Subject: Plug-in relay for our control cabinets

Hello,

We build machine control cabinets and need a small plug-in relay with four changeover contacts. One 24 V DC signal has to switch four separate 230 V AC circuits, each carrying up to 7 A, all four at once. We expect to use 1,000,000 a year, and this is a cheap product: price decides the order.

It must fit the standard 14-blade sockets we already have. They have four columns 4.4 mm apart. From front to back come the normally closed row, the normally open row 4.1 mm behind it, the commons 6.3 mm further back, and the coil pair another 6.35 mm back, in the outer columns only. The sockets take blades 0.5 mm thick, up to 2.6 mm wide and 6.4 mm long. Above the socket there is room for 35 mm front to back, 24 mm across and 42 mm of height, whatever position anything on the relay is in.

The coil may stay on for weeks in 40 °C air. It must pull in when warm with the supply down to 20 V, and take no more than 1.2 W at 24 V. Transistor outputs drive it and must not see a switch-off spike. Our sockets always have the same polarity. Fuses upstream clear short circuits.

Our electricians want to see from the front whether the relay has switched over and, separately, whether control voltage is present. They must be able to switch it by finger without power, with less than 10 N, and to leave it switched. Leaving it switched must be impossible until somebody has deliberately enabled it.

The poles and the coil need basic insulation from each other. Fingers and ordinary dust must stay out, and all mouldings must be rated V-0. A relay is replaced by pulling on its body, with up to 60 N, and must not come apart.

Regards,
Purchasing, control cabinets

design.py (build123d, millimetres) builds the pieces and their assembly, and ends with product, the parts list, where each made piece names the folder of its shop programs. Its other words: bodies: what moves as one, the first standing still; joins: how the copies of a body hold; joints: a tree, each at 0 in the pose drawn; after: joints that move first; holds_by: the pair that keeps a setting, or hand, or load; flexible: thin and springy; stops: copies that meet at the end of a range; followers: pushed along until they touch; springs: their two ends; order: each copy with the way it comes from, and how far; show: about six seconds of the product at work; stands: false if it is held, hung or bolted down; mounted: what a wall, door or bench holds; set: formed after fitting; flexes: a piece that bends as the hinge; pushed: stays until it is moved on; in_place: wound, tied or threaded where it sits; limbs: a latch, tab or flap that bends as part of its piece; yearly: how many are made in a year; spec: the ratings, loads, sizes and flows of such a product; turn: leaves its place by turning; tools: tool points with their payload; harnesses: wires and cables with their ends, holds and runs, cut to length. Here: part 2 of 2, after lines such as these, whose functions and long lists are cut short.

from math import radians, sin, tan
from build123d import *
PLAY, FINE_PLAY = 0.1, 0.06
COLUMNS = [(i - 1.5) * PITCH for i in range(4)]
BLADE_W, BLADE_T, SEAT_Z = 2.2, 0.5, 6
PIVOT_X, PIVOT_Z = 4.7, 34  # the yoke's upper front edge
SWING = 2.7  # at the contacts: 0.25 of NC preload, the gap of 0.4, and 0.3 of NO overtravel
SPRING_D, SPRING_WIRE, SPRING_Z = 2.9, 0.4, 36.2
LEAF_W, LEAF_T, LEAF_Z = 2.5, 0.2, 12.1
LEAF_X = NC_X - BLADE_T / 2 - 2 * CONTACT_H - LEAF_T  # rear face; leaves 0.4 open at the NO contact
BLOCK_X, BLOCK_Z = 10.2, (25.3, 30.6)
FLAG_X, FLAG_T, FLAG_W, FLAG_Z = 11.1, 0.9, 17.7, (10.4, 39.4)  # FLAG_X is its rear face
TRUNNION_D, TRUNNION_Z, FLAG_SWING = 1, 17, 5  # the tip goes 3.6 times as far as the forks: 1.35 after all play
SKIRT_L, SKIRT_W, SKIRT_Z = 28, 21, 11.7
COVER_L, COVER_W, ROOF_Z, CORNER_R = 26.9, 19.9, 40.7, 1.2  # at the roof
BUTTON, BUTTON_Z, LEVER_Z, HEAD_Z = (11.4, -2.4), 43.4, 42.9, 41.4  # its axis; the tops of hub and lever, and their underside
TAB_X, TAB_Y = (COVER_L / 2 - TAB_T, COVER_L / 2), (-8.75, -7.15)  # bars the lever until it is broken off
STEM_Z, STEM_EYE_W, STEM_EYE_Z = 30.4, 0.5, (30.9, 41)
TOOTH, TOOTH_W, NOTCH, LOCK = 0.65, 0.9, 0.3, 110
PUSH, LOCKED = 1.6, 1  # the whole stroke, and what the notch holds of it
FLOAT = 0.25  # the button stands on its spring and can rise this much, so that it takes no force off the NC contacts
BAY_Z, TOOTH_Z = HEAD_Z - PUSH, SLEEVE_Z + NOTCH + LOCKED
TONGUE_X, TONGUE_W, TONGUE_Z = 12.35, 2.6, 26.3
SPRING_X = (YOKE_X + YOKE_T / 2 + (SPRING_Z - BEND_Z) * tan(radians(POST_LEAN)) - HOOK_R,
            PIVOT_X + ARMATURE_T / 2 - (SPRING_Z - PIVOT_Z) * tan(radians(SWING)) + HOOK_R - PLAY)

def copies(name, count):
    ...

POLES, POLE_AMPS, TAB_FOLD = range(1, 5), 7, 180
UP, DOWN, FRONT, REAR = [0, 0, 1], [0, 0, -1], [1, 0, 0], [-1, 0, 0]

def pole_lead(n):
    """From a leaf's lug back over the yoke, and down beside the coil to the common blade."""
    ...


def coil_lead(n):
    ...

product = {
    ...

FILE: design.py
    # Blades, tags and yoke legs are barbed. The stakes of core, contacts and carrier are formed after fitting
    # The LED's leads are pressed sideways into their ducts; the button snaps in once and then moves
    "joins": [*[[blade, "Base-1", "press"] for blade in copies("Fixed blade", 8) + copies("Common blade", 4) + copies("Coil blade", 2)],
              *[[f"Fixed contact-{n}", f"Fixed blade-{n}", "stake"] for n in range(1, 9)],
              *[[f"Moving contact-{n}", f"Leaf-{n}", "stake"] for n in POLES],
              *[["Carrier-1", f"Leaf-{n}", "overmould"] for n in POLES],
              *[[f"Coil tag-{n}", "Bobbin-1", "press"] for n in (1, 2)],
              *[[part, f"Coil blade-{n}", "solder"] for n in (1, 2) for part in (f"Coil tag-{n}", "Diode-1")],
              ["Carrier-1", "Armature-1", "stake"], ["Core-1", "Yoke-1", "stake"], ["Yoke-1", "Base-1", "press"],
              ["Winding-1", "Bobbin-1", "linked"], ["Resistor-1", "Diode-1", "solder"], ["Resistor-1", "LED-1", "solder"],
              ["LED-1", "Diode-1", "solder"], ["LED-1", "Holder-1", "press"],
              ["Cover-1", "Base-1", "snap"], ["Test button-1", "Cover-1", "snap"], ["Top plate-1", "Cover-1", "press"]],
    # The armature has no pin: the spring holds it on the yoke's edge. A leaf bends along its length, not at a hinge
    "joints": [{"name": "armature", "type": "hinge", "on": "frame", "moves": "armature",
                "at": [PIVOT_X, 0, PIVOT_Z], "axis": [0, 1, 0], "range": [0, SWING]},
               *[{"name": f"leaf {n}", "type": "hinge", "on": "armature", "moves": f"contact {n}", "flexes": f"Leaf-{n}",
                  "at": [LEAF_X + LEAF_T / 2, y, BLOCK_Z[0]], "axis": [0, -1, 0], "range": [0, 2.9]} for n, y in zip(POLES, COLUMNS)],
               {"name": "flag", "type": "hinge", "on": "frame", "moves": "flag",
                "at": [FLAG_X, 0, TRUNNION_Z], "axis": [0, -1, 0], "range": [0, FLAG_SWING]},
               # The lever turns only when pushed right down, with the tab gone; at LOCK the spring lifts the tooth into its notch
               {"name": "button", "type": "turn-slide", "on": "frame", "moves": "button", "at": [*BUTTON, ROOF_Z], "axis": UP,
                "range": {"slide": [-PUSH, FLOAT], "turn": [0, LOCK]}, "after": {"tab": TAB_FOLD, "button.slide": -PUSH},
                "holds_by": ["Test button-1", "Cover-1"]}],
    "limbs": [{"name": "tab", "of": "Cover-1", "box": [[TAB_X[0] - PLAY, TAB_Y[0] - PLAY, BAY_Z + 0.01], [SKIRT_L / 2, TAB_Y[1] + PLAY, BUTTON_Z]],
               "at": [TAB_X[1] + 0.02, sum(TAB_Y) / 2, BAY_Z], "axis": [0, 1, 0], "range": [0, TAB_FOLD]}],
    # All four sprung NC contacts stop the armature
    "stops": [{"joint": "armature", "at": 0, "between": ["Moving contact-1", "Fixed contact-1"]},
              {"joint": "armature", "at": SWING, "between": ["Armature-1", "Core-1"]},
              {"joint": "button.slide", "at": FLOAT, "between": ["Test button-1", "Cover-1"]},
              {"joint": "button.slide", "at": -PUSH, "between": ["Test button-1", "Cover-1"]},
              {"joint": "button.turn", "at": LOCK, "between": ["Test button-1", "Cover-1"]}],
    "followers": [{"joint": "armature", "between": ["Carrier-1", "Test button-1"], "toward": -1},
                  {"joint": "flag", "between": ["Flag-1", "Carrier-1"], "pushed": True},
                  *[{"joint": f"leaf {n}", "between": [f"Moving contact-{n}", f"Fixed contact-{n + 4}"], "toward": -1} for n in POLES]],
    "springs": [{"copy": "Return spring-1", "from": ["frame", [SPRING_X[0], 0, SPRING_Z]], "to": ["armature", [SPRING_X[1], 0, SPRING_Z]]},
                {"copy": "Button spring-1", "from": ["armature", [*BUTTON, TONGUE_Z]], "to": ["button", [*BUTTON, STEM_Z]]}],
    "harnesses": [*map(pole_lead, POLES), coil_lead(1), coil_lead(2)],
    "order": [
        {"put": ["Base-1"]},
        *[step for n in range(1, 9) for step in (
            {"group": f"terminal {n}", "steps": [{"put": [f"Fixed blade-{n}"]},
                                                 {"put": [f"Fixed contact-{n}"], "from": REAR if n in POLES else FRONT, "travel": 4}]},
            {"put": [f"@terminal {n}"], "from": UP, "travel": 20})],
        {"put": copies("Common blade", 4) + copies("Coil blade", 2), "from": UP, "travel": 20},
        {"put": ["Flag-1"], "from": UP, "travel": 12},
        {"group": "coil", "steps": [{"put": ["Bobbin-1"]},
                                    {"put": copies("Coil tag", 2), "path": [[3, 0, 0], [0, 0, -8]]},
                                    {"put": ["Winding-1"], "in_place": "wound"},
                                    {"put": ["Holder-1"], "from": REAR, "travel": 10}]},
        {"group": "moving set", "steps": [{"put": copies("Leaf", 4)},
                                          {"put": ["Carrier-1"], "from": UP, "travel": 22},  # moulded round them, not slid on
                                          {"put": copies("Moving contact", 4), "from": FRONT, "travel": 8},
                                          {"put": ["Armature-1"], "from": REAR, "travel": 6}]},
        {"group": "lamp", "steps": [{"put": ["LED-1"]},  # soldered in a jig, away from the winding
                                    {"put": ["Resistor-1"], "from": [0, -1, 0], "travel": 10},
                                    {"put": ["Diode-1"], "from": DOWN, "travel": 10}]},
        {"group": "magnet", "steps": [{"put": ["Yoke-1"]},
                                      {"put": ["@coil"], "from": DOWN, "travel": 28},
                                      {"put": ["Core-1"], "from": FRONT, "travel": 22},
                                      {"put": ["@lamp"], "from": [0, 1, 0], "travel": 18},
                                      {"put": ["@moving set"], "from": FRONT, "travel": 8}]},
        # The armature hangs free on its hoods, so that the contacts' round rims and the forks' mouths lead it in
        {"put": ["@magnet"], "from": UP, "travel": 35},
        {"put": ["Return spring-1"], "from": UP, "travel": 8},
        {"group": "lid", "steps": [{"put": ["Cover-1"]},
                                   {"put": ["Top plate-1"], "from": UP, "travel": 8},
                                   {"put": ["Test button-1"], "from": UP, "travel": 17},
                                   {"put": ["Button spring-1"], "from": DOWN, "travel": 26}]},
        {"put": ["@lid"], "from": UP, "travel": 38}],
    "show": [{"light": True, "move": {"armature": SWING}, "seconds": 0.4}, {"light": True, "seconds": 0.7},
             {"light": False, "move": {"armature": 0}, "seconds": 0.4}, {"move": {"tab": TAB_FOLD}, "seconds": 0.6},
             {"move": {"button.slide": -PUSH, "armature": SWING}, "seconds": 0.6}, {"move": {"button.turn": LOCK}, "seconds": 0.9},
             {"move": {"button.slide": -LOCKED, "armature": SWING}, "seconds": 0.6},
             {"move": {"button.slide": -PUSH, "armature": SWING}, "seconds": 0.5},
             {"move": {"button.turn": 0}, "seconds": 0.9}, {"move": {"button.slide": 0, "armature": 0}, "seconds": 0.6}],
    "stands": False, "mounted": ["Base-1"],  # a socket holds it by the blades, and its clip by the top
    # watts are those of coil and LED at 24 V DC; volts, amps, hz and ka are the contacts', behind the panel's fuse
    "spec": {"watts": 1, "mates": [["Base-1", "relay 14 blade", [0, 0, SEAT_Z], UP]],
             "size": [SKIRT_L, SKIRT_W, BUTTON_Z], "grams": 34,
             "swap": {"pull": UP, "grip": "Cover-1", "live": False, "tools": False},
             "volts": 250, "amps": POLE_AMPS, "hz": 50, "ka": 1, "watts_lost": 2.6, "ip": 40,
             "work": [{"drive": "button.slide", "by": "finger", "out": "armature", "travel": SWING}],
             "loads": [{"on": "Cover-1", "newtons": 60, "way": UP}]},
}
